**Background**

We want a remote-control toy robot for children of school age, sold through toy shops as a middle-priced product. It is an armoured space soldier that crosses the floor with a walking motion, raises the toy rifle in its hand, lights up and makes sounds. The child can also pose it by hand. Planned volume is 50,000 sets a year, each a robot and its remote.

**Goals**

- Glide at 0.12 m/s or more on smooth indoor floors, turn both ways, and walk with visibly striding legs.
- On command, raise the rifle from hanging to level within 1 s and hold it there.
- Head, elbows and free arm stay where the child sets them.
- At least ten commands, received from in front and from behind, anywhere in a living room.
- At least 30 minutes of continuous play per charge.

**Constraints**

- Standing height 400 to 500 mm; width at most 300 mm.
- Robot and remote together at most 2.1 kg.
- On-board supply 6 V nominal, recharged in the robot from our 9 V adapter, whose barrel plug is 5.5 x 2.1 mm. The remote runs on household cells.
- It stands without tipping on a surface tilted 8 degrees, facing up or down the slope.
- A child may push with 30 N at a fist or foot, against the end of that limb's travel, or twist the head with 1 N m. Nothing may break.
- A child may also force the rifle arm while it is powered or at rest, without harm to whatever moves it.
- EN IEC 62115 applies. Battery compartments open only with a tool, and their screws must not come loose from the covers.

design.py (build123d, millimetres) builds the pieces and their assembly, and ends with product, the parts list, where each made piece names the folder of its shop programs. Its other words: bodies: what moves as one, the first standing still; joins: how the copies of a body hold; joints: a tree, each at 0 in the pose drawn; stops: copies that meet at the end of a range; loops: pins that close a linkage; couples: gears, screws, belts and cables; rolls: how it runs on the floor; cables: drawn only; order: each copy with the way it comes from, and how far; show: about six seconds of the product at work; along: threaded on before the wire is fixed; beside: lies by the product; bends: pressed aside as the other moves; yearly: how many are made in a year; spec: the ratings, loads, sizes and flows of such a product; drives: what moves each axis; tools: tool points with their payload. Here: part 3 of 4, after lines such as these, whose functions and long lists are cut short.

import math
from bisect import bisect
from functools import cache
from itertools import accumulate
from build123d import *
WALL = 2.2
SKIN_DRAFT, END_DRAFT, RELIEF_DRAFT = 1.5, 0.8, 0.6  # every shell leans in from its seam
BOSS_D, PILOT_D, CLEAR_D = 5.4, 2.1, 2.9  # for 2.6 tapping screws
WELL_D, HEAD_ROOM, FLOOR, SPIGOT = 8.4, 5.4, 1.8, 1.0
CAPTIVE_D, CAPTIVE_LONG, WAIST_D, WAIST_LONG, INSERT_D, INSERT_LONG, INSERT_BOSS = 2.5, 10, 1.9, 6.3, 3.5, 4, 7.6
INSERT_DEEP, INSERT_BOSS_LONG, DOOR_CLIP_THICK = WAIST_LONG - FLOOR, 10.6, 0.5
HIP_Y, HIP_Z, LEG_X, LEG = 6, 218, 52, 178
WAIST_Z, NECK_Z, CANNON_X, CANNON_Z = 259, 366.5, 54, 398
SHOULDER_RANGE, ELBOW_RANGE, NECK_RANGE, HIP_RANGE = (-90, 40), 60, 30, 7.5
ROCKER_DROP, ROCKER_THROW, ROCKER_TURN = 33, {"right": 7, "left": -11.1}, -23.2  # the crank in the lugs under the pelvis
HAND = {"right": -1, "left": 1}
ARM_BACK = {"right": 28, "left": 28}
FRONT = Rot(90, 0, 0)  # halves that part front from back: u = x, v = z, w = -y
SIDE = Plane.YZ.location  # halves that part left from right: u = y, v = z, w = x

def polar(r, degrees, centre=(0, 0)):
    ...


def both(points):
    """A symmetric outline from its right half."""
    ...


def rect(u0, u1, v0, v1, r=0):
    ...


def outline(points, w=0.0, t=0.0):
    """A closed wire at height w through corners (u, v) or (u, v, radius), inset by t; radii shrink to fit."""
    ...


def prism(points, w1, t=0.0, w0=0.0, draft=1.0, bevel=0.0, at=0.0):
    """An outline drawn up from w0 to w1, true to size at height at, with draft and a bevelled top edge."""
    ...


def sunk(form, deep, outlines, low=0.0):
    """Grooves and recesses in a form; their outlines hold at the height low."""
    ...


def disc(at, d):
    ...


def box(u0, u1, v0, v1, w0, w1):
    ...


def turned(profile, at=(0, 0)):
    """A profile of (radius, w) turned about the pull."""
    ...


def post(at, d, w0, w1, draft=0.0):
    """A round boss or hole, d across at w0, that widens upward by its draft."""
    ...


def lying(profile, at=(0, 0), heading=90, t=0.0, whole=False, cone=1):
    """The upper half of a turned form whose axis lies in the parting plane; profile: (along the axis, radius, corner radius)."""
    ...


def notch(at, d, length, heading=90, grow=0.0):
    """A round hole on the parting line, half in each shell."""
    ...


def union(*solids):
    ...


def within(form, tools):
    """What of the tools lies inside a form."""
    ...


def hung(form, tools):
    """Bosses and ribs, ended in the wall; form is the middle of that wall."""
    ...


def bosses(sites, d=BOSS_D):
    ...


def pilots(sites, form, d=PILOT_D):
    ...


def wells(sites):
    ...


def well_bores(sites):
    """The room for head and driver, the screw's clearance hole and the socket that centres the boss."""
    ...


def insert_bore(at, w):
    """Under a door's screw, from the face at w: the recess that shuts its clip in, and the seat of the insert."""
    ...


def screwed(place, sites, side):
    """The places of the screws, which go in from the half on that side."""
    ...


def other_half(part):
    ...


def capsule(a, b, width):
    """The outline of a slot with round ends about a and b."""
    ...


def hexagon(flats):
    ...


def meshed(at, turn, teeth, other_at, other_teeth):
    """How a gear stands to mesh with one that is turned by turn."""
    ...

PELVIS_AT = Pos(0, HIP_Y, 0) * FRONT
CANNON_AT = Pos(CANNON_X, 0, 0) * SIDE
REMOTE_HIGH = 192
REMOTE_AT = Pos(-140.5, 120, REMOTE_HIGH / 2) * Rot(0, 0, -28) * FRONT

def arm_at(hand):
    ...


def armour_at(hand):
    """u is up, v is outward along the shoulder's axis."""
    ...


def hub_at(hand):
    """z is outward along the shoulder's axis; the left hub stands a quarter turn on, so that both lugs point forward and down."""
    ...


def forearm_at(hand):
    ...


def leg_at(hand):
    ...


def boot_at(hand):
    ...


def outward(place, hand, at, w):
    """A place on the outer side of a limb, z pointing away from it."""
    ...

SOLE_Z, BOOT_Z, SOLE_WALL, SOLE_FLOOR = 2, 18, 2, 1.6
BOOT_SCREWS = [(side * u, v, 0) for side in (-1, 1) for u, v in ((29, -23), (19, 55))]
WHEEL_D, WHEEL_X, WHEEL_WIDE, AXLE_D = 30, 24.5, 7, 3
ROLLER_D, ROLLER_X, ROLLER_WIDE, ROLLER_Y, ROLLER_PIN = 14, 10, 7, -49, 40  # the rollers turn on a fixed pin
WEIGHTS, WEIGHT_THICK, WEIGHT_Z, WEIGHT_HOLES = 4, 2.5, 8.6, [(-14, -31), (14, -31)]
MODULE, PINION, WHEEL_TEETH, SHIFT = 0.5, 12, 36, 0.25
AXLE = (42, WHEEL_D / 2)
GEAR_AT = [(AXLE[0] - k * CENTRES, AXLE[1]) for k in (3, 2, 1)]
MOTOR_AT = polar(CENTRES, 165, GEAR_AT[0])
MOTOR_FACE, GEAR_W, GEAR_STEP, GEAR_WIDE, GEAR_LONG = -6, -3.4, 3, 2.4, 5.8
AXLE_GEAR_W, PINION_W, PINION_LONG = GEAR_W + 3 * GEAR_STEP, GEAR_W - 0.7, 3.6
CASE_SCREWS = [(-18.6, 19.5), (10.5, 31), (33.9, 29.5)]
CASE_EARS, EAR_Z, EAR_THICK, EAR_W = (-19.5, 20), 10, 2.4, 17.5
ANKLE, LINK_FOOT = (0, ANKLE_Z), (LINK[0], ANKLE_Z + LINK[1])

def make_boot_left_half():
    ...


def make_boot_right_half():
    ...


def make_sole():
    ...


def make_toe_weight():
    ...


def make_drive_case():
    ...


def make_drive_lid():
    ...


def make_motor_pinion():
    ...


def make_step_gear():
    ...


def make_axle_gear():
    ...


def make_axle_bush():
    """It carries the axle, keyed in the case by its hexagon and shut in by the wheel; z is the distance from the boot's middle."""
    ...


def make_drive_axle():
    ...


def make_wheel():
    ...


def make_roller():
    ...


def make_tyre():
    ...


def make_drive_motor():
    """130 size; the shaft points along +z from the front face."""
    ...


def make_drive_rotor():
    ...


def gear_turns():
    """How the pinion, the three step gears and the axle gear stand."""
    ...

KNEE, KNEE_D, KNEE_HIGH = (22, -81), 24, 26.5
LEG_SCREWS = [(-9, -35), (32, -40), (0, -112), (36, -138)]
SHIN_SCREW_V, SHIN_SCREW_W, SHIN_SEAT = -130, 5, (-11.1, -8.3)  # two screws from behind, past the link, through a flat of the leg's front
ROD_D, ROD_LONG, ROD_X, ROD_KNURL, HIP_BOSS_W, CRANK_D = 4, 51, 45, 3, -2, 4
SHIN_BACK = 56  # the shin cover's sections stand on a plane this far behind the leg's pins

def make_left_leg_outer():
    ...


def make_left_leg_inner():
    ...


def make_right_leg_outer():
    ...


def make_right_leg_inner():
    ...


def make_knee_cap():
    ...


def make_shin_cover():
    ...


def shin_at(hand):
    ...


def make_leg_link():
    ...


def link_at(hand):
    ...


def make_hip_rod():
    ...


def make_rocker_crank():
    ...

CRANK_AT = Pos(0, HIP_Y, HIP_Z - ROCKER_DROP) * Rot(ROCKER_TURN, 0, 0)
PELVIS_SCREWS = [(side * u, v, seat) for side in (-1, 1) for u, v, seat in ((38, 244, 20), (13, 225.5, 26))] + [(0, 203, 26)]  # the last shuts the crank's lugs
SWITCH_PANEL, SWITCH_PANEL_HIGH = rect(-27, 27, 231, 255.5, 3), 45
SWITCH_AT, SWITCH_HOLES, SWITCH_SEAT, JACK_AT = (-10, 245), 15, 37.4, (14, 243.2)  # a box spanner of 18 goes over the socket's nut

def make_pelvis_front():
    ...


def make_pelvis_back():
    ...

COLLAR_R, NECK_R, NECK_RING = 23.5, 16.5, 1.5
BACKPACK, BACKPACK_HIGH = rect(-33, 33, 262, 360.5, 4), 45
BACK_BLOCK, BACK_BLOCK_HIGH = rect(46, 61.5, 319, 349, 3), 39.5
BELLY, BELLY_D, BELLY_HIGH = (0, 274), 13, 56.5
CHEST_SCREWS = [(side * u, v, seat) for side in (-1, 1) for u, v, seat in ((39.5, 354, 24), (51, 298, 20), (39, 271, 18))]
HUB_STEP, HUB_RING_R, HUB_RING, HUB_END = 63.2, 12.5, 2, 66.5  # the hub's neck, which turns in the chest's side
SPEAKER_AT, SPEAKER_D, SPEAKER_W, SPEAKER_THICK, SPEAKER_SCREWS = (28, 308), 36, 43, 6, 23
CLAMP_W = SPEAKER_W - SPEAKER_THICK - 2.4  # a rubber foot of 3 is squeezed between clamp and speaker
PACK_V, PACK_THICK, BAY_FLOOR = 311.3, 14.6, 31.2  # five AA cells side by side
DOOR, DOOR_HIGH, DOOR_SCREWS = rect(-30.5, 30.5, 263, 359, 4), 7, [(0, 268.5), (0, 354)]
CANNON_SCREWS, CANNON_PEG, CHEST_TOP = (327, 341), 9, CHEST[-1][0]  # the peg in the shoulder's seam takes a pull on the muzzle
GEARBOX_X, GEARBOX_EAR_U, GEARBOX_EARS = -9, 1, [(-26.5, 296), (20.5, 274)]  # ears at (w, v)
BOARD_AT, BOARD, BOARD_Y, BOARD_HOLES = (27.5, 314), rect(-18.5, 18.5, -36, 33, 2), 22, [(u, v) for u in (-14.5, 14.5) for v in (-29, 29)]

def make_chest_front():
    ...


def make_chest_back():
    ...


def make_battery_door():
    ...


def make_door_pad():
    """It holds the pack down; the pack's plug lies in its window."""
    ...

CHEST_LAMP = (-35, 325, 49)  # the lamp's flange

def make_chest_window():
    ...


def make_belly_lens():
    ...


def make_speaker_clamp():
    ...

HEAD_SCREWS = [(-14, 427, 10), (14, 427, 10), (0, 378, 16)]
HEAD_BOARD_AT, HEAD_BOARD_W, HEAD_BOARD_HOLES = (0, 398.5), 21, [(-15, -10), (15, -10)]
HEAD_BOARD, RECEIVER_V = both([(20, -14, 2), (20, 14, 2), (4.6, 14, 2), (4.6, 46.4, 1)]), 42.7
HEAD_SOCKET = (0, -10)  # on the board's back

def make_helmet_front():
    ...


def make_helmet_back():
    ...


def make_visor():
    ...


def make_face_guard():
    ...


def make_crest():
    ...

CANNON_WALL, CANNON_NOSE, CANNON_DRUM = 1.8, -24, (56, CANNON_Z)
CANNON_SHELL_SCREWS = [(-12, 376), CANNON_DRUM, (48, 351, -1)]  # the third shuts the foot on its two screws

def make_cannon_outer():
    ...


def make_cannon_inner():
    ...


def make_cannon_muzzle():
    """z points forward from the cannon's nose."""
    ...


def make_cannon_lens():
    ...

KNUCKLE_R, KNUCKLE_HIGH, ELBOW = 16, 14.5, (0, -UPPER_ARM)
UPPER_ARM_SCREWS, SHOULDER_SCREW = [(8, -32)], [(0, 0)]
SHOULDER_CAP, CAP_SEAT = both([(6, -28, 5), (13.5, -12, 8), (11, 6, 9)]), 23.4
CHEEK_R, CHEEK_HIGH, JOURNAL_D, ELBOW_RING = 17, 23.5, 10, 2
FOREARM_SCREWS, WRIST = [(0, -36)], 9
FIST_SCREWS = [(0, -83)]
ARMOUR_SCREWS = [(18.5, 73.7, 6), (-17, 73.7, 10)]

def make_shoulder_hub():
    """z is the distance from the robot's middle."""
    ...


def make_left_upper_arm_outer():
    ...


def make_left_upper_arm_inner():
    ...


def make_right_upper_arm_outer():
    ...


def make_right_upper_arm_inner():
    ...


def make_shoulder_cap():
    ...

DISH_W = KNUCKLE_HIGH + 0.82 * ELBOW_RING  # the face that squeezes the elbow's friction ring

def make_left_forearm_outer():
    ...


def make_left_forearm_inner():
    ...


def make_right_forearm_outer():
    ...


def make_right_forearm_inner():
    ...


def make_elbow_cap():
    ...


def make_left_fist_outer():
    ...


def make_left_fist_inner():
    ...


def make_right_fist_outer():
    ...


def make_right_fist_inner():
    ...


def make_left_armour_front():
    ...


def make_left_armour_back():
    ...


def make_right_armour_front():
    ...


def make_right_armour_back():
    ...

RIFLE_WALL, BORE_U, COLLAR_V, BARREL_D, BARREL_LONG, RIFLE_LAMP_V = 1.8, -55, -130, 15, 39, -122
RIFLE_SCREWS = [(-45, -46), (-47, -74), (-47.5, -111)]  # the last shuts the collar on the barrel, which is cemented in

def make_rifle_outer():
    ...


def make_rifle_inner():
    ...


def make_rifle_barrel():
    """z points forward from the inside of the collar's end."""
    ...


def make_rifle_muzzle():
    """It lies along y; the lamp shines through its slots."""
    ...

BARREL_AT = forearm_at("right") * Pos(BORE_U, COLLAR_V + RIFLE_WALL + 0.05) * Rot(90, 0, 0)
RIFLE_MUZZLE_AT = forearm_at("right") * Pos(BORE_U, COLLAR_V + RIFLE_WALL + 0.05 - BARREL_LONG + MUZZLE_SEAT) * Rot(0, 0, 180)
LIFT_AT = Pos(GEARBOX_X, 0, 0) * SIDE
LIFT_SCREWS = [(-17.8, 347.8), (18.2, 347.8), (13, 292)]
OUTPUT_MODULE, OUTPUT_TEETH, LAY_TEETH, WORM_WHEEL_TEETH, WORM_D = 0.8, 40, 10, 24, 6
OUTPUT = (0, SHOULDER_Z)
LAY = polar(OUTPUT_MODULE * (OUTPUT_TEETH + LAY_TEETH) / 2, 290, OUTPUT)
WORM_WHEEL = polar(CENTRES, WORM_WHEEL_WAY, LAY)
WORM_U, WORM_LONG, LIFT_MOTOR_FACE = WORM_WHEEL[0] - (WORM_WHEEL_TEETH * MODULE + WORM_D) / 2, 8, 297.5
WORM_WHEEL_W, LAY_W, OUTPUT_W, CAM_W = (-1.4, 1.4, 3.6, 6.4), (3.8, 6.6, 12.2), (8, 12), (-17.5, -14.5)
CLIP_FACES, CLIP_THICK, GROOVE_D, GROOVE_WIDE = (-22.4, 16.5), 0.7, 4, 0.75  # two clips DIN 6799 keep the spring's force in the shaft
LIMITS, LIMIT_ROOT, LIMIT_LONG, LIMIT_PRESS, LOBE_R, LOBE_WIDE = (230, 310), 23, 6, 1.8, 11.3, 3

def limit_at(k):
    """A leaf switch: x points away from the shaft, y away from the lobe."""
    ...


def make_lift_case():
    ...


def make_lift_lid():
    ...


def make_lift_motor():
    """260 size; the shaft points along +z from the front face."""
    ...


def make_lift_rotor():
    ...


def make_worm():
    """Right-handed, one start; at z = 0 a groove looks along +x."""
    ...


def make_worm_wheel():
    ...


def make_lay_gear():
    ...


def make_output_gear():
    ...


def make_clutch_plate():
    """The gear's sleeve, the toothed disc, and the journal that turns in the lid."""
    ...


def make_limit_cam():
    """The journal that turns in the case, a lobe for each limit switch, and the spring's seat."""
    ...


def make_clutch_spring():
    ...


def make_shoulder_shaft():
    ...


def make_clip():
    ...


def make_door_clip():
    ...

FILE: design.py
def make_limit_switch():
    return Part() + [box(LIMIT_ROOT, LIMIT_ROOT + LIMIT_LONG, -2, 2, -3.5, 3.5), box(LIMIT_ROOT - 10, LIMIT_ROOT + 1, 0.75, 0.95, -2, 2)]


def make_limit_leaf():
    return Part() + box(LIMIT_ROOT - 14, LIMIT_ROOT, 0, 0.15, -2, 2)


OUTPUT_AT = LIFT_AT * Pos(*OUTPUT) * Rot(0, 0, ARM_BACK["right"])
LAY_TURN = meshed(OUTPUT, ARM_BACK["right"], OUTPUT_TEETH, LAY, LAY_TEETH)
WORM_WHEEL_TURN = meshed(LAY, LAY_TURN, WHEEL_TEETH, WORM_WHEEL, PINION)
LIFT_MOTOR_AT = LIFT_AT * Pos(WORM_U, LIFT_MOTOR_FACE) * Rot(-90, 0, 0)
WORM_AT = LIFT_MOTOR_AT * Pos(0, 0, WORM_WHEEL[1] - LIFT_MOTOR_FACE) * Rot(0, 0, (WORM_WHEEL_TURN - 180) * WORM_WHEEL_TEETH)


# ---------------------------------------------------------------- remote: u to the right, v up, from the middle of its body
REMOTE = both([(52, -REMOTE_HIGH / 2, 51), (53.5, -24, 44), (49, 0, 44), (53.5, 24, 44), (52, REMOTE_HIGH / 2, 51)])
REMOTE_DEEP, REMOTE_WALL = {True: 12, False: 18}, 2  # front and back
KEY_RINGS, KEY_R, KEY_D, KEY_SPAN = (44, -44), (20, 31), 23, 36
KEY_TRAVEL, KEY_SKIRT, PILL_D, PILL_THICK = 1.2, 1.6, 3.5, 0.5  # a carbon pill under each key bridges its pads
REMOTE_SCREWS = [(side * 41, way * 48, 0) for side in (-1, 1) for way in (-1, 1)]
POST_U, POST_V, INDICATOR = -47, 79, (0, 83.5)
POST_BORE = [(3, -10), (2.3, 52)]  # (radius, height) of its hollow
POST_PEG_D, POST_PEG = 3, -5.5  # a peg of the front shell goes through its tail
COIL_AT, COIL_R, COIL_CORD = (28.6, 90.7), 11, 3.6
REMOTE_BOARD, REMOTE_BOARD_W = both([(20, -81, 6), (34, -64, 10), (34, 64, 10), (13, 81, 4), (9, 87.5, 2)]), 4
REMOTE_BOARD_HOLES = [(side * 26, way * 11) for side in (-1, 1) for way in (-1, 1)]
REMOTE_SOCKET, REMOTE_EMITTER_PADS = (28, 0), [(-5, 76), (5, 76)]
REMOTE_POSTS = [(0, v) for v in (-73, -31, 31, 57)]  # they carry the board under the keys
CELL_BAY, CELL_FLOOR, CELL_U = (15.4, -48, 9.8), 1.6, 7.5  # half width, ends; for two AA cells, IEC R6
REMOTE_DOOR, REMOTE_DOOR_THICK, REMOTE_DOOR_SCREWS = rect(-18, 18, -63, 25, 3), 1.8, [(0, -56), (0, 18)]
DOOR_CUP = 2.4  # the screws' heads lie this deep in the door
CONTACT_SLOTS = [(-CELL_U, CELL_BAY[1] + 0.5), (CELL_U, CELL_BAY[1] + 0.5), (0, CELL_BAY[2] - 0.5)]
TRIM = [(22, 80), (31, 101), (66, 101), (66, -25), (36, -25), (22, -12, 3), (22, 12, 3), (38.5, 26, 33), (38.5, 66, 33)]
TRIM_W = 3.2


def key_outlines():
    """Each key's middle and outline: two rings of four round a centre key, and the dance key between them."""
    keys = [((0, 0), capsule((-6, 0), (6, 0), 8.4))]
    for v in KEY_RINGS:
        keys.append(((0, v), disc((0, v), KEY_D)))
        for a in (0, 90, 180, 270):
            bulge = 1 / math.cos(math.radians(KEY_SPAN - 2))
            outer = [(*polar(KEY_R[1], a - KEY_SPAN, (0, v)), 1), (*polar(KEY_R[1] * bulge, a, (0, v)), KEY_R[1]), (*polar(KEY_R[1], a + KEY_SPAN, (0, v)), 1)]
            inner = [(*polar(KEY_R[0], a + KEY_SPAN - 3, (0, v)), 1), (*polar(KEY_R[0] * bulge * 0.97, a, (0, v)), KEY_R[0]), (*polar(KEY_R[0], a - KEY_SPAN + 3, (0, v)), 1)]
            keys.append((polar(sum(KEY_R) / 2, a, (0, v)), outer + inner))
    return keys


@cache
def remote_body(front, t):
    with BuildPart() as body:
        add(prism(REMOTE, REMOTE_DEEP[front] - t, t, draft=2))
        fillet(body.faces().sort_by(Axis.Z)[-1].edges(), 8 - t)
    return body.part.solid()


@cache
def remote_form(front, t):
    return union(remote_body(front, t), lying([(30, 3), (36, 7.5), (POST_V, 7.5)], (POST_U, 0), t=t), lying([(88, 5.6), (REMOTE_HIGH / 2 + 2.5, 5.6)], t=t))


def coil_cord(d):
    """A closed ring: it goes in and out through the seam, and so round the wall between."""
    return Pos(*COIL_AT) * Rot(0, 0, -118) * Solid.revolve(Face(Wire.make_circle(d / 2, Plane((COIL_R, 0, 0), x_dir=(1, 0, 0), z_dir=(0, -1, 0)))), 360, Axis.Z)


def remote_notches(grow=0.0):
    return [notch((POST_U, POST_V - 1), 8.2, 4, grow=grow), notch((0, REMOTE_HIGH / 2 + 1.5), 5.1, 4, grow=grow), coil_cord(COIL_CORD + 0.15 + 2 * grow)]


def make_remote_front():
    low = REMOTE_DEEP[True] - REMOTE_WALL - 0.1
    standoffs = [(*at, REMOTE_BOARD_W) for at in REMOTE_BOARD_HOLES]
    with BuildPart() as shell:
        add(remote_form(True, 0))
        add(remote_form(True, REMOTE_WALL), mode=Mode.SUBTRACT)
        rings = [post((0, v), 32.6, REMOTE_BOARD_W + 1, 20, 1) - post((0, v), 30.2, REMOTE_BOARD_W, 21, -1) for v in KEY_RINGS]  # they hold the keypad's web on the board
        add(hung(remote_form(True, REMOTE_WALL / 2), bosses(REMOTE_SCREWS) + bosses(standoffs, 4.6) + rings + [post((POST_U, POST_V + POST_PEG), POST_PEG_D - 0.1, -4.9, 20, 0.55)]))
        add([prism(points, 14, -0.25, low, 0) for _, points in key_outlines()] + [turned([(1.55, low), (1.55, low + 1.2), (4, REMOTE_DEEP[True] + 0.1)], INDICATOR)], mode=Mode.SUBTRACT)
        add(pilots(REMOTE_SCREWS, remote_body(True, 0)) + pilots(standoffs, remote_body(True, 0), 1.75) + remote_notches(), mode=Mode.SUBTRACT)
    return shell.part


def cell_bay(t):
    rebate = REMOTE_DEEP[False] - REMOTE_DOOR_THICK
    return [prism(rect(-CELL_BAY[0], CELL_BAY[0], *CELL_BAY[1:], 0.6), 40, -t, CELL_FLOOR - t, -0.55, at=CELL_FLOOR), prism(REMOTE_DOOR, 40, -t - 0.15, rebate - t, -0.55, at=rebate),
            *(post(at, WELL_D + 0.3 + 2 * t, rebate - DOOR_CUP - t, 40, 0.55) for at in REMOTE_DOOR_SCREWS)]


def remote_back_half():
    rebate = REMOTE_DEEP[False] - REMOTE_DOOR_THICK
    with BuildPart() as shell:
        add(remote_form(False, 0))
        add(remote_form(False, REMOTE_WALL), mode=Mode.SUBTRACT)
        posts = [post(at, 3.6, 1.6 - REMOTE_BOARD_W, 1 if CELL_BAY[1] < at[1] < CELL_BAY[2] else 30, 0.55) for at in REMOTE_POSTS]
        add(hung(remote_form(False, REMOTE_WALL / 2), wells(REMOTE_SCREWS) + cell_bay(CELL_FLOOR) + posts + [post(at, INSERT_BOSS, rebate - DOOR_CUP - INSERT_BOSS_LONG, 30, 0.55) for at in REMOTE_DOOR_SCREWS]))
        add(well_bores(REMOTE_SCREWS) + cell_bay(0) + remote_notches(), mode=Mode.SUBTRACT)
        add([insert_bore(at, rebate - DOOR_CUP) for at in REMOTE_DOOR_SCREWS], mode=Mode.SUBTRACT)
        add([box(u - 1.5, u + 1.5, v - 0.5, v + 0.5, -0.1, CELL_FLOOR + 0.05) for u, v in CONTACT_SLOTS], mode=Mode.SUBTRACT)
    return shell.part


def make_remote_back():
    return other_half(remote_back_half())


def make_remote_door():
    with BuildPart() as door:
        extrude(Face(outline(REMOTE_DOOR)), REMOTE_DOOR_THICK, dir=(0, 0, 1))
        add([post(at, WELL_D, 1, REMOTE_DOOR_THICK + DOOR_CUP) for at in REMOTE_DOOR_SCREWS])
        with Locations(*[Pos(*at) * Rot(180, 0, 0) for at in REMOTE_DOOR_SCREWS]):
            CounterBoreHole(CLEAR_D / 2, HEAD_ROOM / 2, DOOR_CUP)
    return door.part


def make_remote_trim():
    form = lambda t: remote_body(True, t)
    with BuildPart() as trim:
        add(within(form(-1.9), [prism(TRIM, 20, 0, TRIM_W, RELIEF_DRAFT)]))
        add(sunk(form, -1.1, [capsule((u, v), (66, v), wide) for u, v, wide in ((49.5, 45, 10), (44, 4.5, 6.5), (44, -10, 6.5))]), mode=Mode.SUBTRACT)  # finger grooves
        add(form(-0.05), mode=Mode.SUBTRACT)
    return trim.part


def make_keypad():
    """Eleven hollow keys, each on a thin skirt that folds, on one web."""
    top, foot = REMOTE_DEEP[True] + 1.8 - REMOTE_BOARD_W, 1 + KEY_SKIRT
    with BuildPart() as keypad:
        with BuildSketch():
            with Locations(*[(0, v) for v in KEY_RINGS]):
                Circle(KEY_R[1] + 3)
            Rectangle(34, 44)
        extrude(amount=1)
        for _, points in key_outlines():
            add(Solid.make_loft([outline(points, w, t) for w, t in ((1, -KEY_SKIRT), (foot, 0), (top - 0.6, 0.07), (top, 0.65))], ruled=True))
            add(Solid.make_loft([outline(points, w, t) for w, t in ((-0.5, 0.75 - KEY_SKIRT), (1, 0.8 - KEY_SKIRT), (foot, 0.8), (foot + 0.2, 1.5), (top - 2.6, 1.6))], ruled=True), mode=Mode.SUBTRACT)
        add([post(at, PILL_D, KEY_TRAVEL + PILL_THICK, top - 1, 1) for at, _ in key_outlines()])  # the stems cure onto the pills, which lie in the mould
    return keypad.part


def make_key_pill():
    with BuildPart() as pill:
        Cylinder(PILL_D / 2, PILL_THICK, align=(Align.CENTER, Align.CENTER, Align.MIN))
    return pill.part


def pill_places():
    return [Pos(*at, KEY_TRAVEL) for at, _ in key_outlines()]


def make_remote_post():
    """Soft; it hangs on the peg, and the shells close on its neck."""
    neck, (mouth, tip) = -REMOTE_WALL - 0.25, POST_BORE
    with BuildPart() as aerial:
        with BuildSketch(Plane.XZ):
            with BuildLine():
                Polyline((3.8, 54), (4, 38), (5.4, 38), (5.5, 35), (6.2, 35), (6.5, 0), (4, 0), (4, neck), (4.8, neck), (4.7, mouth[1]), mouth, tip, (0, tip[1]), (0, 57.5))
                TangentArc((0, 57.5), (3.8, 54), tangent=(1, 0))
            make_face()
        revolve(axis=Axis.Z)
        with Locations(Pos(0, 0, POST_PEG) * Rot(90, 0, 0)):
            Cylinder(POST_PEG_D / 2 + 0.15, 12, mode=Mode.SUBTRACT)
    return aerial.part


def make_remote_coil():
    bead = lying([(-0.75, 2.3), (0, 2.8), (0.75, 2.3)], whole=True)
    with BuildPart() as coil:
        add(coil_cord(COIL_CORD))
        add([Pos(*polar(COIL_R, a, COIL_AT)) * Rot(0, 0, a) * bead for a in range(-24, 150, 16)])
    return coil.part


# ---------------------------------------------------------------- boards and bought parts
MAIN_BOARD_AT = Pos(0, BOARD_Y, 0) * FRONT * Pos(*BOARD_AT)
HEAD_BOARD_PLACE = FRONT * Pos(*HEAD_BOARD_AT, HEAD_BOARD_W - 1.6)
REMOTE_BOARD_AT = REMOTE_AT * Pos(0, 0, REMOTE_BOARD_W - 1.6)


def board(points, holes):
    with BuildPart() as plate:
        extrude(Face(outline(points)), 1.6, dir=(0, 0, 1))
        with Locations(*[(*at, 1.6) for at in holes]):
            Hole(2.4 / 2)
    return plate.part


def make_main_board():
    with BuildPart() as plate:
        add(board(BOARD, BOARD_HOLES))
        with Locations((*SOCKETS["battery"][1], 1.6)), GridLocations(PLUG_PITCH["Supply plug"], 0, 2, 1):
            Hole(1.7 / 2)  # for the posts of the JST VH socket
    return plate.part


def make_head_board():
    return board(HEAD_BOARD, HEAD_BOARD_HOLES)


def make_remote_board():
    return board(REMOTE_BOARD, REMOTE_BOARD_HOLES)


def tapping_screw(d, long):
    head, high = 0.95 * d, 0.83 * d
    with BuildPart() as screw:
        add(turned([(0.1 * d, -long), (d / 2, 0.8 * d - long), (d / 2, 0), (head - 0.02, 0), (head - 0.02, 0.58 * high), (0.63 * d, high)]))
        add([box(-a, a, -b, b, 0.5 * high, high + 1) for a, b in ((0.45 * d, 0.1 * d), (0.1 * d, 0.45 * d))], mode=Mode.SUBTRACT)
    return screw.part


def make_door_screw():
    r, waist, high = CAPTIVE_D / 2, WAIST_D / 2, 2.1
    with BuildPart() as screw:
        add(turned([(r - 0.3, -CAPTIVE_LONG), (r, 0.3 - CAPTIVE_LONG), (r, -WAIST_LONG), (waist, -WAIST_LONG), (waist, 0), (2 * r, 0), (2 * r, 0.9), (1.45, high)]))
        add([box(-a, a, -b, b, high / 2, high + 1) for a, b in ((1.1, 0.25), (0.25, 1.1))], mode=Mode.SUBTRACT)
    return screw.part


def make_door_insert():
    return Part() + (post((0, 0), INSERT_D, -INSERT_LONG, 0) - post((0, 0), CAPTIVE_D, -INSERT_LONG - 1, 1))


def dowel(d, long):
    return Part() + turned([(0.4 * d, 0), (d / 2, d / 10), (d / 2, long - d / 10), (0.4 * d, long)])


def o_ring(bore, cord):
    return Part() + Solid.make_torus((bore + cord) / 2, cord / 2)


def lamp(d):
    with BuildPart() as led:
        with BuildSketch(Plane.XZ):
            with BuildLine():
                Polyline((0, 1.72 * d), (0, 0), (d / 2 + 0.4, 0), (d / 2 + 0.4, 1), (d / 2, 1), (d / 2, 1.22 * d))
                TangentArc((d / 2, 1.22 * d), (0, 1.72 * d), tangent=(0, 1))
            make_face()
        revolve(axis=Axis.Z)
        add([box(u - 0.25, u + 0.25, -0.25, 0.25, -4, 0.5) for u in (-1.27, 1.27)])
    return led.part


def make_speaker():
    """Its face lies on z = 0."""
    with BuildPart() as speaker:
        add(turned([(8, -SPEAKER_THICK), (8, -3.5), (SPEAKER_D / 2 - 2, -2), (SPEAKER_D / 2, -2), (SPEAKER_D / 2, 0), (SPEAKER_D / 2 - 2, 0), (6, -1.2)]))
        add([box(10, 13, v - 1, v + 1, -4, -2) for v in (-3, 3)])  # solder tags
    return speaker.part


def make_battery_pack():
    with BuildPart() as pack:
        with BuildSketch(Plane.YZ.offset(-25.5)):
            with Locations((0, PACK_THICK / 2)):
                SlotOverall(72.5, PACK_THICK)
        extrude(amount=51)
    return pack.part


def make_pack_plug():
    """A Deans Micro plug in its socket; it lies on z = 0."""
    with BuildPart() as pair:
        add([box(-3.7, 3.7, -7, 7, 0, 3.7), box(-3, 3, -12.5, 12.5, 0.6, 3.1)])
        add(box(2.9, 3.8, -8, 8, 2.8, 4), mode=Mode.SUBTRACT)  # its key
    return pair.part


def make_rubber_foot():
    return Part() + turned([(4.2, -3), (5, 0)])


def make_power_switch():
    """Its plate lies against z = 0."""
    with BuildPart() as switch:
        add([box(-9.8, 9.8, -2.9, 2.9, -0.5, 0), box(-5, 5, -2.9, 2.9, -5.5, 0), *(box(u - 0.4, u + 0.4, -0.6, 0.6, -8.5, -5) for u in (-3, 0, 3))])
        add([box(-3.05, 3.05, -1.55, 1.55, -3.5, 1), box(-4.55, 4.55, -2.05, 2.05, -3.5, -1), *(post((way * SWITCH_HOLES / 2, 0), 2.3, -1, 1) for way in (-1, 1))], mode=Mode.SUBTRACT)
    return switch.part


def make_switch_slider():
    return Part() + [box(-1.5, 1.5, -1.5, 1.5, -2, 9.5), box(-3, 3, -2, 2, -3.45, -1.05)]


def make_charge_socket():
    with BuildPart() as jack:
        add(turned([(3.25, -13), (3.25, -8), (4, -8), (4, 0), (5, 0), (5, 2)]))
        add(post((0, 0), 5.7, -7.5, 3), mode=Mode.SUBTRACT)  # takes a 5.5 x 2.1 barrel plug
        add(post((0, 0), 2, -8, 0))
    return jack.part


def make_socket_nut():
    return Part() + (prism(hexagon(13), 4, draft=0) - post((0, 0), 8, -1, 5))


def make_cell():
    return Part() + turned([(6.75, 0), (7.15, 0.5), (7.15, 48.6), (6.75, 49.1), (2.55, 49.1), (2.55, 50.3)])


def cell_contact(ends):
    """A plate with a barbed tag; at each of its ends (u, springy) a pip, or a conical spring that the cell has pressed from 9 to 5.5."""
    with BuildPart() as contact:
        add(box(min(u for u, _ in ends) - 5.5, max(u for u, _ in ends) + 5.5, -0.2, 0.2, CELL_FLOOR + 0.1, 14.5))
        add(box(-1.5, 1.5, -0.52, 0.52, -1.6, CELL_FLOOR + 1))
        add([Pos(u, 0, CELL_FLOOR + 7.2) * Rot(-90, 0, 0) * turned([(4, 0), (2.2, 5.5)] if springy else [(2.4, 0), (2, 1)]) for u, springy in ends])
    return contact.part


def plug(ways):
    """A JST PH plug in its upright socket; the two are drawn as one piece"""
    with BuildPart() as pair:
        add([box(-ways - 0.95, ways + 0.95, -1.7, 2.8, 0, 6), box(-ways - 0.9, ways + 0.9, -1.2, 2.3, 5, 8)])
        add(box(-0.6, 0.6, -1.8, -1.3, 2, 7), mode=Mode.SUBTRACT)  # its key
    return pair.part


def make_supply_plug():
    """A JST VH plug in its upright socket, as one piece"""
    with BuildPart() as pair:
        add([box(-3.95, 3.95, -3.7, 4.8, 0, 3.2), box(-3.9, 3.9, -2.6, 2.9, 3, PLUG_HIGH["Supply plug"]), box(-2.2, 2.2, 2.8, 4.7, 3, 12)])  # the last is its latch
    return pair.part

def make_lamp_plug():
    """A JST SH plug in its upright socket, as one piece"""
    with BuildPart() as pair:
        add([box(-2, 2, -1.45, 1.45, 0, 4.25), box(-1.5, 1.5, -1.4, 1.4, 4, PLUG_HIGH["Lamp plug"])])
        add(box(-0.4, 0.4, -1.5, -1.1, 2, 5), mode=Mode.SUBTRACT)  # its key
    return pair.part


# ---------------------------------------------------------------- screws, pins and plugs in their places
def facing(place, at, w, way=1):
    """A place on a frame whose z points along way * w."""
    return place * Pos(*at[:2], w) * Rot(90 - 90 * way, 0, 0)


def drive_at(hand):
    return boot_at(hand) * SIDE


SCREWS = {  # 2.6 x 8, by the joint that they close
    **{f"{hand} {name}": places for hand, side in HAND.items() for name, places in {
        "drive": screwed(drive_at(hand), CASE_SCREWS, -1),
        "ears": [boot_at(hand) * Pos(way * EAR_W, v, EAR_Z + EAR_THICK) for way in (-1, 1) for v in CASE_EARS],
        "boot": screwed(boot_at(hand) * Pos(0, 0, BOOT_Z), BOOT_SCREWS, -1),
        "leg": screwed(leg_at(hand), LEG_SCREWS, -side),
        "shin": [facing(shin_at(hand), (way * SHIN_SCREW_W, SHIN_SCREW_V), SHIN_BACK - SHIN_SEAT[1] - 0.07, -1) for way in (-1, 1)],
        "upper arm": screwed(arm_at(hand), UPPER_ARM_SCREWS, -side),
        "shoulder": screwed(arm_at(hand), SHOULDER_SCREW, side),
        "armour": screwed(armour_at(hand), ARMOUR_SCREWS, side),
        "forearm": screwed(forearm_at(hand), FOREARM_SCREWS + [(0, 0)], -side),
        "fist": screwed(forearm_at(hand), FIST_SCREWS, -side)}.items()},
    "rifle": screwed(forearm_at("right"), RIFLE_SCREWS, 1),
    "pelvis": screwed(PELVIS_AT, PELVIS_SCREWS, -1),
    "chest": screwed(FRONT, CHEST_SCREWS, -1),
    "head": screwed(FRONT, HEAD_SCREWS, -1),
    "cannon": screwed(CANNON_AT, CANNON_SHELL_SCREWS, -1),
    "cannon foot": [facing(FRONT, (CANNON_X, v), -BACK_BLOCK_HIGH - CANNON_WALL - 0.02, -1) for v in CANNON_SCREWS],
    "speaker": [facing(FRONT, (SPEAKER_AT[0], SPEAKER_AT[1] + way * SPEAKER_SCREWS), CLAMP_W - 2, -1) for way in (-1, 1)],
    "lift": screwed(LIFT_AT, LIFT_SCREWS, 1),
    "lift ears": [facing(FRONT, (GEARBOX_X + w, v), -GEARBOX_EAR_U) for w, v in GEARBOX_EARS],
    "remote": screwed(REMOTE_AT, REMOTE_SCREWS, -1)}
CAPTIVE_SCREWS = {"door": [facing(FRONT, at, -BACKPACK_HIGH - FLOOR, -1) for at in DOOR_SCREWS],
                  "remote door": [facing(REMOTE_AT, at, DOOR_CUP - REMOTE_DEEP[False], -1) for at in REMOTE_DOOR_SCREWS]}
SMALL_SCREWS = {  # 2.2 x 6.5
    "main board": [facing(MAIN_BOARD_AT, at, 1.6) for at in BOARD_HOLES],
    "head board": [facing(HEAD_BOARD_PLACE, at, 0, -1) for at in HEAD_BOARD_HOLES],
    "remote board": [facing(REMOTE_BOARD_AT, at, 0, -1) for at in REMOTE_BOARD_HOLES],
    "switch": [facing(PELVIS_AT, (SWITCH_AT[0] + way * SWITCH_HOLES / 2, SWITCH_AT[1]), 0.5 - SWITCH_SEAT) for way in (-1, 1)]}
LONG_SCREWS = {hand: [boot_at(hand) * Pos(*at, WEIGHT_Z + WEIGHTS * WEIGHT_THICK) for at in WEIGHT_HOLES] for hand in HAND}  # 2.6 x 16
# The main board's sockets: what plugs in, its plug, place on the board, turn
SOCKETS = {"battery": ("Supply plug", (-4.2, -31.4), 0), "switch": ("Plug", (4.2, -29), 0), "charge": ("Plug", (14.6, -20), 90), "right motor": ("Plug", (-14.6, -20), 270),
           "left motor": ("Plug", (-14.6, -12.4), 270), "lift motor": ("Plug", (-14.6, -4.8), 270), "speaker": ("Plug", (14.6, -4.8), 90), "chest lamp": ("Plug", (-14.6, 12.8), 270),
           "rifle lamp": ("Lamp plug", (-14.6, 20.4), 270), "limits": ("Limit plug", (14.6, 17), 90), "head": ("Head plug", (0, 28.4), 180)}
PLUG_PITCH, PLUG_HIGH = {"Supply plug": 3.96, "Lamp plug": 1}, {"Supply plug": 16.5, "Lamp plug": 6.3}  # JST PH has 2 and 8
PLUG_AT = {name: MAIN_BOARD_AT * Pos(*at, 1.6) * Rot(0, 0, turn) for name, (_, at, turn) in SOCKETS.items()}
HEAD_PLUG_AT, REMOTE_PLUG_AT = facing(HEAD_BOARD_PLACE, HEAD_SOCKET, 0, -1), facing(REMOTE_BOARD_AT, REMOTE_SOCKET, 0, -1) * Rot(0, 0, 90)
KEYPAD_AT = facing(REMOTE_AT, (0, 0), REMOTE_BOARD_W)
SWITCH_PLACE, JACK_PLACE = facing(PELVIS_AT, SWITCH_AT, -SWITCH_SEAT, -1), facing(PELVIS_AT, JACK_AT, -SWITCH_PANEL_HIGH, -1)
SPEAKER_PLACE, CHEST_LAMP_AT = facing(FRONT, SPEAKER_AT, SPEAKER_W), facing(FRONT, CHEST_LAMP, CHEST_LAMP[2] - 1)
PACK_AT, PACK_PLUG_AT = facing(FRONT, (0, PACK_V), -BAY_FLOOR, -1), facing(FRONT, (0, PACK_V), -BAY_FLOOR - PACK_THICK, -1)
RIFLE_LAMP_AT = forearm_at("right") * Pos(BORE_U, RIFLE_LAMP_V - 1.75) * Rot(90, 0, 0)
EMITTER_AT = REMOTE_AT * Pos(0, REMOTE_HIGH / 2 - 0.6) * Rot(-90, 0, 0)
MUZZLE_AT = Pos(CANNON_X, CANNON_NOSE, CANNON_Z) * FRONT
CONTACT_AT = [REMOTE_AT * Pos(*at) * Rot(0, 180, 180 * (k == 2)) for k, at in enumerate(CONTACT_SLOTS)]
CELL_AT = [REMOTE_AT * Pos(-CELL_U, CELL_BAY[1] + 6, -CELL_FLOOR - 7.2) * Rot(-90, 0, 0), REMOTE_AT * Pos(CELL_U, CELL_BAY[2] - 6, -CELL_FLOOR - 7.2) * Rot(90, 0, 0)]
TURNS = gear_turns()

if __name__ == "__main__":
    screw, small_screw, long_screw = tapping_screw(2.6, 8), tapping_screw(2.2, 6.5), tapping_screw(2.6, 16)
    boot_left, boot_right, sole, weight = make_boot_left_half(), make_boot_right_half(), make_sole(), make_toe_weight()
    case, lid, motor, rotor, pinion = make_drive_case(), make_drive_lid(), make_drive_motor(), make_drive_rotor(), make_motor_pinion()
    step_gear, axle_gear, axle, bush, wheel, tyre = make_step_gear(), make_axle_gear(), make_drive_axle(), make_axle_bush(), make_wheel(), make_tyre()
    roller, link, shin, knee_cap, rod = make_roller(), make_leg_link(), make_shin_cover(), make_knee_cap(), make_hip_rod()
    hub, shoulder_cap, elbow_cap, trim, limit_switch = make_shoulder_hub(), make_shoulder_cap(), make_elbow_cap(), make_remote_trim(), make_limit_switch()
    pill, door_screw, door_clip, door_insert = make_key_pill(), make_door_screw(), make_door_clip(), make_door_insert()
    captive = [place for places in CAPTIVE_SCREWS.values() for place in places]
    assembly = Compound(children=[
        FRONT * make_chest_back(),  # Chest back-1
        FRONT * make_chest_front(),  # Chest front-1
        FRONT * make_chest_window(),  # Chest window-1
        facing(FRONT, BELLY, BELLY_HIGH - WALL) * make_belly_lens(),  # Belly lens-1
        FRONT * Pos(0, 0, -BACKPACK_HIGH) * make_battery_door(),  # Battery door-1
        facing(FRONT, (0, PACK_V), 2 - DOOR_HIGH - BACKPACK_HIGH) * make_door_pad(),  # Door pad-1
        PACK_AT * make_battery_pack(),  # Battery pack-1
        PACK_PLUG_AT * make_pack_plug(),  # Pack plug-1
        SPEAKER_PLACE * make_speaker(),  # Speaker-1
        facing(FRONT, SPEAKER_AT, CLAMP_W - 2) * make_speaker_clamp(),  # Speaker clamp-1
        facing(FRONT, SPEAKER_AT, CLAMP_W, -1) * make_rubber_foot(),  # Speaker pad-1
        CHEST_LAMP_AT * lamp(5),  # Chest lamp-1
        MAIN_BOARD_AT * make_main_board(),  # Main board-1
        *[place * plug(2) for place in (*(PLUG_AT[name] for name, socket in SOCKETS.items() if socket[0] == "Plug"), REMOTE_PLUG_AT)],  # Plug
        PLUG_AT["battery"] * make_supply_plug(),  # Supply plug-1
        PLUG_AT["rifle lamp"] * make_lamp_plug(),  # Lamp plug-1
        PLUG_AT["limits"] * plug(4),  # Limit plug-1
        *[place * plug(5) for place in (PLUG_AT["head"], HEAD_PLUG_AT)],  # Head plug
        PELVIS_AT * make_pelvis_front(),  # Pelvis front-1
        PELVIS_AT * make_pelvis_back(),  # Pelvis back-1
        SWITCH_PLACE * make_power_switch(),  # Power switch-1
        SWITCH_PLACE * Pos(1.5, 0, 0) * make_switch_slider(),  # Switch slider-1
        JACK_PLACE * make_charge_socket(),  # Charge socket-1
        JACK_PLACE * Pos(0, 0, -WALL - 4) * make_socket_nut(),  # Socket nut-1
        *[place * Pos(0, 0, side * (ROD_X - LEG_X)) * rod for hand, side in HAND.items() for place in (leg_at(hand), link_at(hand))],  # Hip rod
        CRANK_AT * make_rocker_crank(),  # Rocker crank-1
        FRONT * make_helmet_front(),  # Helmet front-1
        FRONT * make_helmet_back(),  # Helmet back-1
        FRONT * make_visor(),  # Visor-1
        FRONT * make_face_guard(),  # Face guard-1
        Pos(0, 0, 0) * make_crest(),  # Crest-1
        HEAD_BOARD_PLACE * make_head_board(),  # Head board-1
        Pos(0, 0, NECK_Z - WALL / 2) * o_ring(2 * NECK_R, NECK_RING),  # Neck ring-1
        CANNON_AT * make_cannon_outer(),  # Cannon outer-1
        CANNON_AT * make_cannon_inner(),  # Cannon inner-1
        MUZZLE_AT * make_cannon_muzzle(),  # Cannon muzzle-1
        MUZZLE_AT * Pos(0, 0, 11.6) * make_cannon_lens(),  # Cannon lens-1
        LIFT_AT * make_lift_case(),  # Lift case-1
        LIFT_AT * make_lift_lid(),  # Lift lid-1
        LIFT_MOTOR_AT * make_lift_motor(),  # Lift motor-1
        LIFT_MOTOR_AT * make_lift_rotor(),  # Lift rotor-1
        WORM_AT * make_worm(),  # Worm-1
        LIFT_AT * Pos(*WORM_WHEEL) * Rot(0, 0, WORM_WHEEL_TURN) * make_worm_wheel(),  # Worm wheel-1
        LIFT_AT * Pos(*LAY) * Rot(0, 0, LAY_TURN) * make_lay_gear(),  # Lay gear-1
        *[facing(LIFT_AT, at, (span[0] + span[-1]) / 2 - 7) * dowel(2, 14) for at, span in ((WORM_WHEEL, WORM_WHEEL_W), (LAY, LAY_W))],  # Lift pin
        OUTPUT_AT * make_output_gear(),  # Output gear-1
        OUTPUT_AT * make_clutch_plate(),  # Clutch plate-1
        OUTPUT_AT * Pos(0, 0, CAM_W[1]) * make_clutch_spring(),  # Clutch spring-1
        *[OUTPUT_AT * Pos(0, 0, w) * make_clip() for w in (CLIP_FACES[0] - CLIP_THICK, CLIP_FACES[1])],  # Clip
        OUTPUT_AT * make_limit_cam(),  # Limit cam-1
        OUTPUT_AT * make_shoulder_shaft(),  # Shoulder shaft-1
        *[LIFT_AT * limit_at(k) * limit_switch for k in (0, 1)],  # Limit switch
        *[LIFT_AT * limit_at(k) * make_limit_leaf() for k in (0, 1)],  # Limit leaf
        *[hub_at(hand) * hub for hand in HAND],  # Shoulder hub
        hub_at("left") * Pos(0, 0, HUB_STEP + 1.2) * o_ring(2 * HUB_RING_R, HUB_RING),  # Shoulder ring-1
        armour_at("right") * make_right_armour_front(),  # Right armour front-1
        armour_at("right") * make_right_armour_back(),  # Right armour back-1
        armour_at("left") * make_left_armour_front(),  # Left armour front-1
        armour_at("left") * make_left_armour_back(),  # Left armour back-1
        arm_at("right") * make_right_upper_arm_outer(),  # Right upper arm outer-1
        arm_at("right") * make_right_upper_arm_inner(),  # Right upper arm inner-1
        arm_at("left") * make_left_upper_arm_outer(),  # Left upper arm outer-1
        arm_at("left") * make_left_upper_arm_inner(),  # Left upper arm inner-1
        *[outward(arm_at(hand), hand, (0, 0), CAP_SEAT) * shoulder_cap for hand in HAND],  # Shoulder cap
        forearm_at("right") * make_right_forearm_outer(),  # Right forearm outer-1
        forearm_at("right") * make_right_forearm_inner(),  # Right forearm inner-1
        forearm_at("left") * make_left_forearm_outer(),  # Left forearm outer-1
        forearm_at("left") * make_left_forearm_inner(),  # Left forearm inner-1
        *[forearm_at(hand) * Pos(0, 0, way * (KNUCKLE_HIGH + DISH_W) / 2) * o_ring(JOURNAL_D, ELBOW_RING) for hand in HAND for way in (-1, 1)],  # Elbow ring
        *[outward(forearm_at(hand), hand, (0, 0), CHEEK_HIGH) * elbow_cap for hand in HAND],  # Elbow cap
        forearm_at("right") * make_right_fist_outer(),  # Right fist outer-1
        forearm_at("right") * make_right_fist_inner(),  # Right fist inner-1
        forearm_at("left") * make_left_fist_outer(),  # Left fist outer-1
        forearm_at("left") * make_left_fist_inner(),  # Left fist inner-1
        forearm_at("right") * make_rifle_outer(),  # Rifle outer-1
        forearm_at("right") * make_rifle_inner(),  # Rifle inner-1
        BARREL_AT * make_rifle_barrel(),  # Rifle barrel-1
        RIFLE_MUZZLE_AT * make_rifle_muzzle(),  # Rifle muzzle-1
        RIFLE_LAMP_AT * lamp(5),  # Rifle lamp-1
        leg_at("right") * make_right_leg_outer(),  # Right leg outer-1
        leg_at("right") * make_right_leg_inner(),  # Right leg inner-1
        leg_at("left") * make_left_leg_outer(),  # Left leg outer-1
        leg_at("left") * make_left_leg_inner(),  # Left leg inner-1
        *[shin_at(hand) * shin for hand in HAND],  # Shin cover
        *[outward(leg_at(hand), hand, KNEE, KNEE_HIGH) * knee_cap for hand in HAND],  # Knee cap
        *[link_at(hand) * link for hand in HAND],  # Leg link
        *[facing(drive_at(hand), ANKLE, -20) * dowel(4, 40) for hand in HAND],  # Ankle pin
        *[facing(drive_at(hand), LINK_FOOT, -10) * dowel(4, 20) for hand in HAND],  # Link pin
        *[boot_at(hand) * Pos(0, 0, BOOT_Z) * boot_left for hand in HAND],  # Boot left half
        *[boot_at(hand) * Pos(0, 0, BOOT_Z) * boot_right for hand in HAND],  # Boot right half
        *[boot_at(hand) * Pos(0, 0, BOOT_Z) * sole for hand in HAND],  # Sole
        *[boot_at(hand) * Pos(0, 0, WEIGHT_Z + k * WEIGHT_THICK) * weight for hand in HAND for k in range(WEIGHTS)],  # Toe weight
        *[drive_at(hand) * case for hand in HAND],  # Drive case
        *[drive_at(hand) * lid for hand in HAND],  # Drive lid
        *[facing(drive_at(hand), MOTOR_AT, MOTOR_FACE) * motor for hand in HAND],  # Drive motor
        *[facing(drive_at(hand), MOTOR_AT, MOTOR_FACE) * rotor for hand in HAND],  # Drive rotor
        *[facing(drive_at(hand), MOTOR_AT, PINION_W) * pinion for hand in HAND],  # Motor pinion
        *[facing(drive_at(hand), at, GEAR_W + k * GEAR_STEP) * Rot(0, 0, TURNS[k + 1]) * step_gear for hand in HAND for k, at in enumerate(GEAR_AT)],  # Step gear
        *[facing(drive_at(hand), at, GEAR_W + k * GEAR_STEP + GEAR_LONG / 2 - 6) * dowel(2, 12) for hand in HAND for k, at in enumerate(GEAR_AT)],  # Gear pin
        *[facing(drive_at(hand), AXLE, AXLE_GEAR_W) * Rot(0, 0, TURNS[4]) * axle_gear for hand in HAND],  # Axle gear
        *[facing(drive_at(hand), AXLE, 0) * axle for hand in HAND],  # Drive axle
        *[facing(drive_at(hand), AXLE, 0, way) * bush for hand in HAND for way in (-1, 1)],  # Axle bush
        *[facing(drive_at(hand), AXLE, way * WHEEL_X, way) * wheel for hand in HAND for way in (-1, 1)],  # Wheel
        *[facing(drive_at(hand), AXLE, way * WHEEL_X, way) * tyre for hand in HAND for way in (-1, 1)],  # Tyre
        *[facing(drive_at(hand), (ROLLER_Y, ROLLER_D / 2), -ROLLER_PIN / 2) * dowel(AXLE_D, ROLLER_PIN) for hand in HAND],  # Roller pin
        *[facing(drive_at(hand), (ROLLER_Y, ROLLER_D / 2), way * ROLLER_X, way) * roller for hand in HAND for way in (-1, 1)],  # Roller
        REMOTE_AT * make_remote_front(),  # Remote front-1
        REMOTE_AT * make_remote_back(),  # Remote back-1
        facing(REMOTE_AT, (0, 0), -REMOTE_DEEP[False]) * make_remote_door(),  # Remote door-1
        *[REMOTE_AT * Rot(0, 0, turn) * trim for turn in (0, 180)],  # Remote trim
        KEYPAD_AT * make_keypad(),  # Keypad-1
        *[KEYPAD_AT * place * pill for place in pill_places()],  # Key pill
        REMOTE_AT * Pos(POST_U, POST_V + 0.08) * Rot(-90, 0, 0) * make_remote_post(),  # Remote post-1
        REMOTE_AT * make_remote_coil(),  # Remote coil-1
        REMOTE_BOARD_AT * make_remote_board(),  # Remote board-1
        EMITTER_AT * lamp(5),  # Emitter-1
        facing(REMOTE_AT, INDICATOR, REMOTE_BOARD_W + 4) * lamp(3),  # Indicator-1
        CONTACT_AT[0] * cell_contact([(0, True)]),  # Minus contact-1
        CONTACT_AT[1] * cell_contact([(0, False)]),  # Plus contact-1
        CONTACT_AT[2] * cell_contact([(-CELL_U, False), (CELL_U, True)]),  # Bridge contact-1
        *[place * make_cell() for place in CELL_AT],  # Cell
        *[place * screw for places in SCREWS.values() for place in places],  # Screw
        *[place * small_screw for places in SMALL_SCREWS.values() for place in places],  # Small screw
        *[place * long_screw for places in LONG_SCREWS.values() for place in places],  # Long screw
        *[place * door_screw for place in captive],  # Door screw
        *[place * Pos(0, 0, -FLOOR - DOOR_CLIP_THICK - 0.05) * door_clip for place in captive],  # Door clip
        *[place * Pos(0, 0, -WAIST_LONG) * door_insert for place in captive],  # Door insert
    ])


# ---------------------------------------------------------------- the product
def numbered(piece, table):
    """The names of a table's copies, by its keys."""
    ends = list(accumulate(len(places) for places in table.values()))
    return {key: [f"{piece}-{k + 1}" for k in range(end - len(places), end)] for (key, places), end in zip(table.items(), ends)}


SCREW, SMALL_SCREW, LONG_SCREW = numbered("Screw", SCREWS), numbered("Small screw", SMALL_SCREWS), numbered("Long screw", LONG_SCREWS)
DOOR_SCREW, DOOR_CLIP, DOOR_INSERT = (numbered(piece, CAPTIVE_SCREWS) for piece in ("Door screw", "Door clip", "Door insert"))
PILLS = [f"Key pill-{k + 1}" for k in range(len(key_outlines()))]


def of(hand, piece, each=1):
    """A hand's copies of a piece that both hands have."""
    return [f"{piece}-{k + 1 + each * (hand == 'left')}" for k in range(each)]


def one(hand, piece):
    return of(hand, piece)[0]


def half(hand, link, side):
    return f"{hand.title()} {link} {side}-1"


def spot(place, *at):
    return [round(c, 2) for c in (place * Pos(*at)).position]


def way(place, *along):
    return [round(c, 5) for c in ((place * Pos(*along)).position - place.position).normalized()]


def made(material, finish, *names):
    return {name: {"folder": name.lower().replace(" ", "_"), "material": material, "finish": finish} for name in names}


def bought(name, finish, material, grams, *names):
    return {piece: {"bought": name, "finish": finish, "material": material, "grams": g} for piece, g in zip(names, grams)}


SILVER, BLACK, GOLD, WHITE, RED = "#c4c6ca paint", "#17171a plastic", "#dcb12a paint", "white plastic", "#e02014 plastic"
SIDES = [f"{hand.title()} %s {side}" for hand in HAND for side in ("outer", "inner")]
PIECES = {
    **made("ABS", SILVER, "Chest front", "Chest back", "Battery door", "Pelvis front", "Pelvis back", "Helmet front", "Helmet back", "Shin cover", "Knee cap", "Elbow cap", "Rifle outer", "Rifle inner",
           "Remote trim", *(name % "fist" for name in SIDES), *(f"{hand.title()} armour {side}" for hand in HAND for side in ("front", "back"))),
    **made("ABS", BLACK, "Cannon outer", "Cannon inner", "Rifle barrel", "Boot left half", "Boot right half", "Sole", "Drive case", "Drive lid", "Lift case", "Lift lid", "Speaker clamp", "Shoulder hub",
           "Remote front", "Remote back", "Remote door", *(name % link for link in ("leg", "upper arm", "forearm") for name in SIDES)),
    **made("ABS", GOLD, "Face guard", "Cannon muzzle", "Rifle muzzle", "Shoulder cap"),
    **made("PC", RED, "Crest", "Belly lens", "Cannon lens"),
    **made("PC", "#e6e9ee plastic", "Visor", "Chest window"),  # frosted
    **made("acetal (POM)", WHITE, "Step gear", "Axle gear", "Axle bush", "Worm wheel", "Lay gear", "Output gear", "Limit cam", "Leg link", "Roller"),
    **made("acetal (POM)", BLACK, "Wheel"),
    **made("PA6", WHITE, "Motor pinion", "Worm", "Clutch plate"),
    **made("TPE", "black rubber", "Tyre", "Remote coil", "Remote post"),
    **made("foam", "dark grey foam", "Door pad"),
    **made("silicone", "#e4e2e8 rubber", "Keypad"),
    **made("cold-heading steel C10C", "nickel steel", "Drive axle", "Hip rod"),
    **made("steel C45", "nickel steel", "Shoulder shaft"),
    **made("steel DC01", "zinc steel", "Toe weight"),
    **made("spring steel", "steel", "Clutch spring", "Rocker crank"),
    **made("FR4", "green", "Main board", "Head board", "Remote board"),
    **bought("DC motor, 130 size, 6 V 1.5 W, with knurled shaft and suppression capacitor", "zinc steel", "steel", (16.3, 0.7), "Drive motor", "Drive rotor"),
    **bought("DC motor, 260 size, 6 V 2 W, with knurled shaft and suppression capacitor", "zinc steel", "steel", (27.1, 0.9), "Lift motor", "Lift rotor"),
    **bought("slide switch SS-12F15, 50 V 0.5 A", "black plastic", "steel", (1, 0.2), "Power switch", "Switch slider"),
    **bought("NiMH battery pack, 5 x AA, 6 V 700 mAh, with 2.5 A resettable fuse and keyed plug", "#2f7d3b plastic", "steel", (110,), "Battery pack"),
    **bought("Deans Micro plug and socket, 2 ways, keyed, 10 A", RED, "PA6", (0.8,), "Pack plug"),
    **bought("JST VH socket and plug, 2 ways, 10 A", WHITE, "PA6", (1.1,), "Supply plug"),
    **bought("JST SH socket and plug, 2 ways, 1 A", WHITE, "PA6", (0.1,), "Lamp plug"),
    **bought("conductive carbon pill 3.5 x 0.5, under 100 ohm", "black rubber", "silicone", (0.006,), "Key pill"),
    "Door screw": {"bought": "captive screw M2.5 x 10, pan head, waisted shank", "finish": "zinc steel", "material": "steel", "grams": 0.5,
                   "threads": [{"male": True, "d": CAPTIVE_D, "pitch": 0.45, "from": [0, 0, -WAIST_LONG], "to": [0, 0, -CAPTIVE_LONG]}]},
    **bought("speaker 36 mm, 32 ohm 0.5 W", "black plastic", "steel", (9,), "Speaker"),
    **bought("JST PH socket and plug, 2 ways, 2 A", WHITE, "PA6", (0.3,), "Plug"),
    **bought("JST PH socket and plug, 4 ways, 2 A", WHITE, "PA6", (0.5,), "Limit plug"),
    **bought("JST PH socket and plug, 5 ways, 2 A", WHITE, "PA6", (0.6,), "Head plug"),
    **bought("LED 5 mm, colour-changing, 20 mA", "clear", "acrylic", (0.3,), "Chest lamp"),
    **bought("LED 5 mm, red, 20 mA", RED, "acrylic", (0.3,), "Rifle lamp"),
    **bought("LED 5 mm, infrared 940 nm, 100 mA", "clear", "acrylic", (0.3,), "Emitter"),
    **bought("LED 3 mm, green, 5 mA", "clear", "acrylic", (0.1,), "Indicator"),
    **bought("AA battery contact with conical spring", "nickel steel", "spring steel", (0.6,), "Minus contact"),
    **bought("AA battery contact plate", "nickel steel", "spring steel", (0.5,), "Plus contact"),
    **bought("AA battery contact, double, with conical spring", "nickel steel", "spring steel", (1.2,), "Bridge contact"),
    **bought("leaf switch, normally open, 16 V 0.5 A", "black plastic", "PA6", (0.3,), "Limit switch"),
    "Limit leaf": {"bought": "leaf switch, normally open, 16 V 0.5 A", "finish": "brass", "material": "phosphor bronze", "flexible": True},
    **{name: {"bought": size} for name, size in {
        "Screw": "TAPPING 2.6x8", "Small screw": "TAPPING 2.2x6.5", "Long screw": "TAPPING 2.6x16", "Gear pin": "ISO2338 2x12", "Lift pin": "ISO2338 2x14", "Ankle pin": "ISO2338 4x40", "Link pin": "ISO2338 4x20",
        "Roller pin": "ISO2338 3x40", "Clip": "DIN6799 4", "Door clip": "DIN6799 1.9", "Door insert": "INSERT M2.5x4", "Speaker pad": "FOOT 10x3",
        "Neck ring": "ORING 33x1.5", "Shoulder ring": "ORING 25x2", "Elbow ring": "ORING 10x2", "Charge socket": "JACK 5.5x2.1", "Socket nut": "ISO4035 M8x1", "Cell": "CELL AA"}.items()}}

*PLUGS, REMOTE_PLUG = [f"Plug-{k + 1}" for k in range([socket[0] for socket in SOCKETS.values()].count("Plug") + 1)]
PLUGS += ["Supply plug-1", "Lamp plug-1", "Limit plug-1", "Head plug-1"]
BODIES = {"trunk": ["Chest back-1"], "rocker": ["Rocker crank-1"], "switch": ["Switch slider-1"],
          "head": ["Helmet front-1", "Helmet back-1", "Visor-1", "Face guard-1", "Crest-1", "Head board-1", "Head plug-2", "Neck ring-1", *SCREW["head"], *SMALL_SCREW["head board"]],
          "lay gear": ["Lay gear-1"], "worm wheel": ["Worm wheel-1"], "lift rotor": ["Lift rotor-1", "Worm-1"]}
JOINS = [["Chest window-1", "Chest front-1", "glue"], ["Belly lens-1", "Chest front-1", "glue"], ["Chest lamp-1", "Chest window-1", "glue"], ["Visor-1", "Helmet front-1", "glue"],
         ["Face guard-1", "Helmet front-1", "glue"], ["Crest-1", "Helmet front-1", "glue"], ["Cannon muzzle-1", "Cannon outer-1", "glue"], ["Cannon lens-1", "Cannon muzzle-1", "glue"],
         ["Rifle muzzle-1", "Rifle barrel-1", "glue"], ["Rifle lamp-1", "Rifle outer-1", "glue"], ["Worm-1", "Lift rotor-1", "press"], ["Door pad-1", "Battery door-1", "glue"],
         ["Speaker pad-1", "Speaker clamp-1", "glue"], ["Limit switch-1", "Lift case-1", "glue"], ["Limit switch-2", "Lift case-1", "glue"], *([name, "Main board-1", "solder"] for name in PLUGS),
         ["Remote trim-1", "Remote front-1", "glue"], ["Remote trim-2", "Remote front-1", "glue"], ["Emitter-1", "Remote front-1", "glue"],
         ["Indicator-1", "Remote board-1", "solder"], ["Head plug-2", "Head board-1", "solder"], *([f"{pole} contact-1", "Remote back-1", "press"] for pole in ("Minus", "Plus", "Bridge")),
         [REMOTE_PLUG, "Remote board-1", "solder"], *([name, "Keypad-1", "overmould"] for name in PILLS), *(["Rifle barrel-1", f"Rifle {side}-1", "glue"] for side in ("outer", "inner")),
         *([name, shell, "press"] for door, shell in (("door", "Chest back-1"), ("remote door", "Remote back-1")) for name in DOOR_INSERT[door])]
X = [1, 0, 0]


def hinge(name, on, moves, at, axis=X, **more):
    return {"name": name, "type": "hinge", "on": on, "moves": moves, "at": at, "axis": axis, **more}


# The rocker turns until the right leg stands at its stop.
ROCKER_END = math.degrees(math.asin(ROCKER_DROP / ROCKER_THROW["right"] * math.sin(math.radians(HIP_RANGE)))) - HIP_RANGE
ROCKER_RANGE = [round(end - ROCKER_TURN, 2) for end in (-ROCKER_END, ROCKER_END)]
JOINTS = [hinge("neck", "trunk", "head", [0, 0, NECK_Z], [0, 0, 1], range=[-NECK_RANGE, NECK_RANGE], holds_by=["Neck ring-1", "Chest front-1"]),
          hinge("rocker", "trunk", "rocker", spot(CRANK_AT, 0, 0, 0), range=ROCKER_RANGE),
          hinge("lay gear", "trunk", "lay gear", spot(LIFT_AT, *LAY, 0)), hinge("worm wheel", "trunk", "worm wheel", spot(LIFT_AT, *WORM_WHEEL, 0)),
          hinge("lift rotor", "trunk", "lift rotor", spot(LIFT_MOTOR_AT, 0, 0, 0), [0, 0, 1]),
          {"name": "power", "type": "slide", "on": "trunk", "moves": "switch", "at": spot(SWITCH_PLACE, 0, 0, 0), "axis": X, "range": [-3, 0], "holds_by": ["Switch slider-1", "Power switch-1"]}]
STOPS = [{"joint": "neck", "at": end, "between": ["Helmet front-1", "Chest front-1"]} for end in (-NECK_RANGE, NECK_RANGE)]
STOPS += [{"joint": "rocker", "at": end, "between": ["Right leg inner-1", "Hip rod-2"]} for end in ROCKER_RANGE]
COUPLES = [{"follows": "lay gear", "drive": "right shoulder", "ratio": -OUTPUT_TEETH / LAY_TEETH, "between": ["Lay gear-1", "Output gear-1"]},
           {"follows": "worm wheel", "drive": "lay gear", "ratio": -WHEEL_TEETH / PINION, "between": ["Worm wheel-1", "Lay gear-1"]},
           {"follows": "lift rotor", "drive": "worm wheel", "ratio": WORM_WHEEL_TEETH, "between": ["Worm-1", "Worm wheel-1"]}]
# The lift motor gives 2 mN m at 7,000 rpm, through 288 to 1 at 35 per cent; the clutch caps the peak. A boot's motor gives 0.9 mN m at 8,000 rpm and stalls at 3.5, through 81 to 1 at 65 per cent.
DRIVES = [{"joint": "right shoulder", "by": ["Lift motor-1", "Lift rotor-1"], "rated": 0.2, "peak": 0.4, "speed": 145}]
LOOPS = []
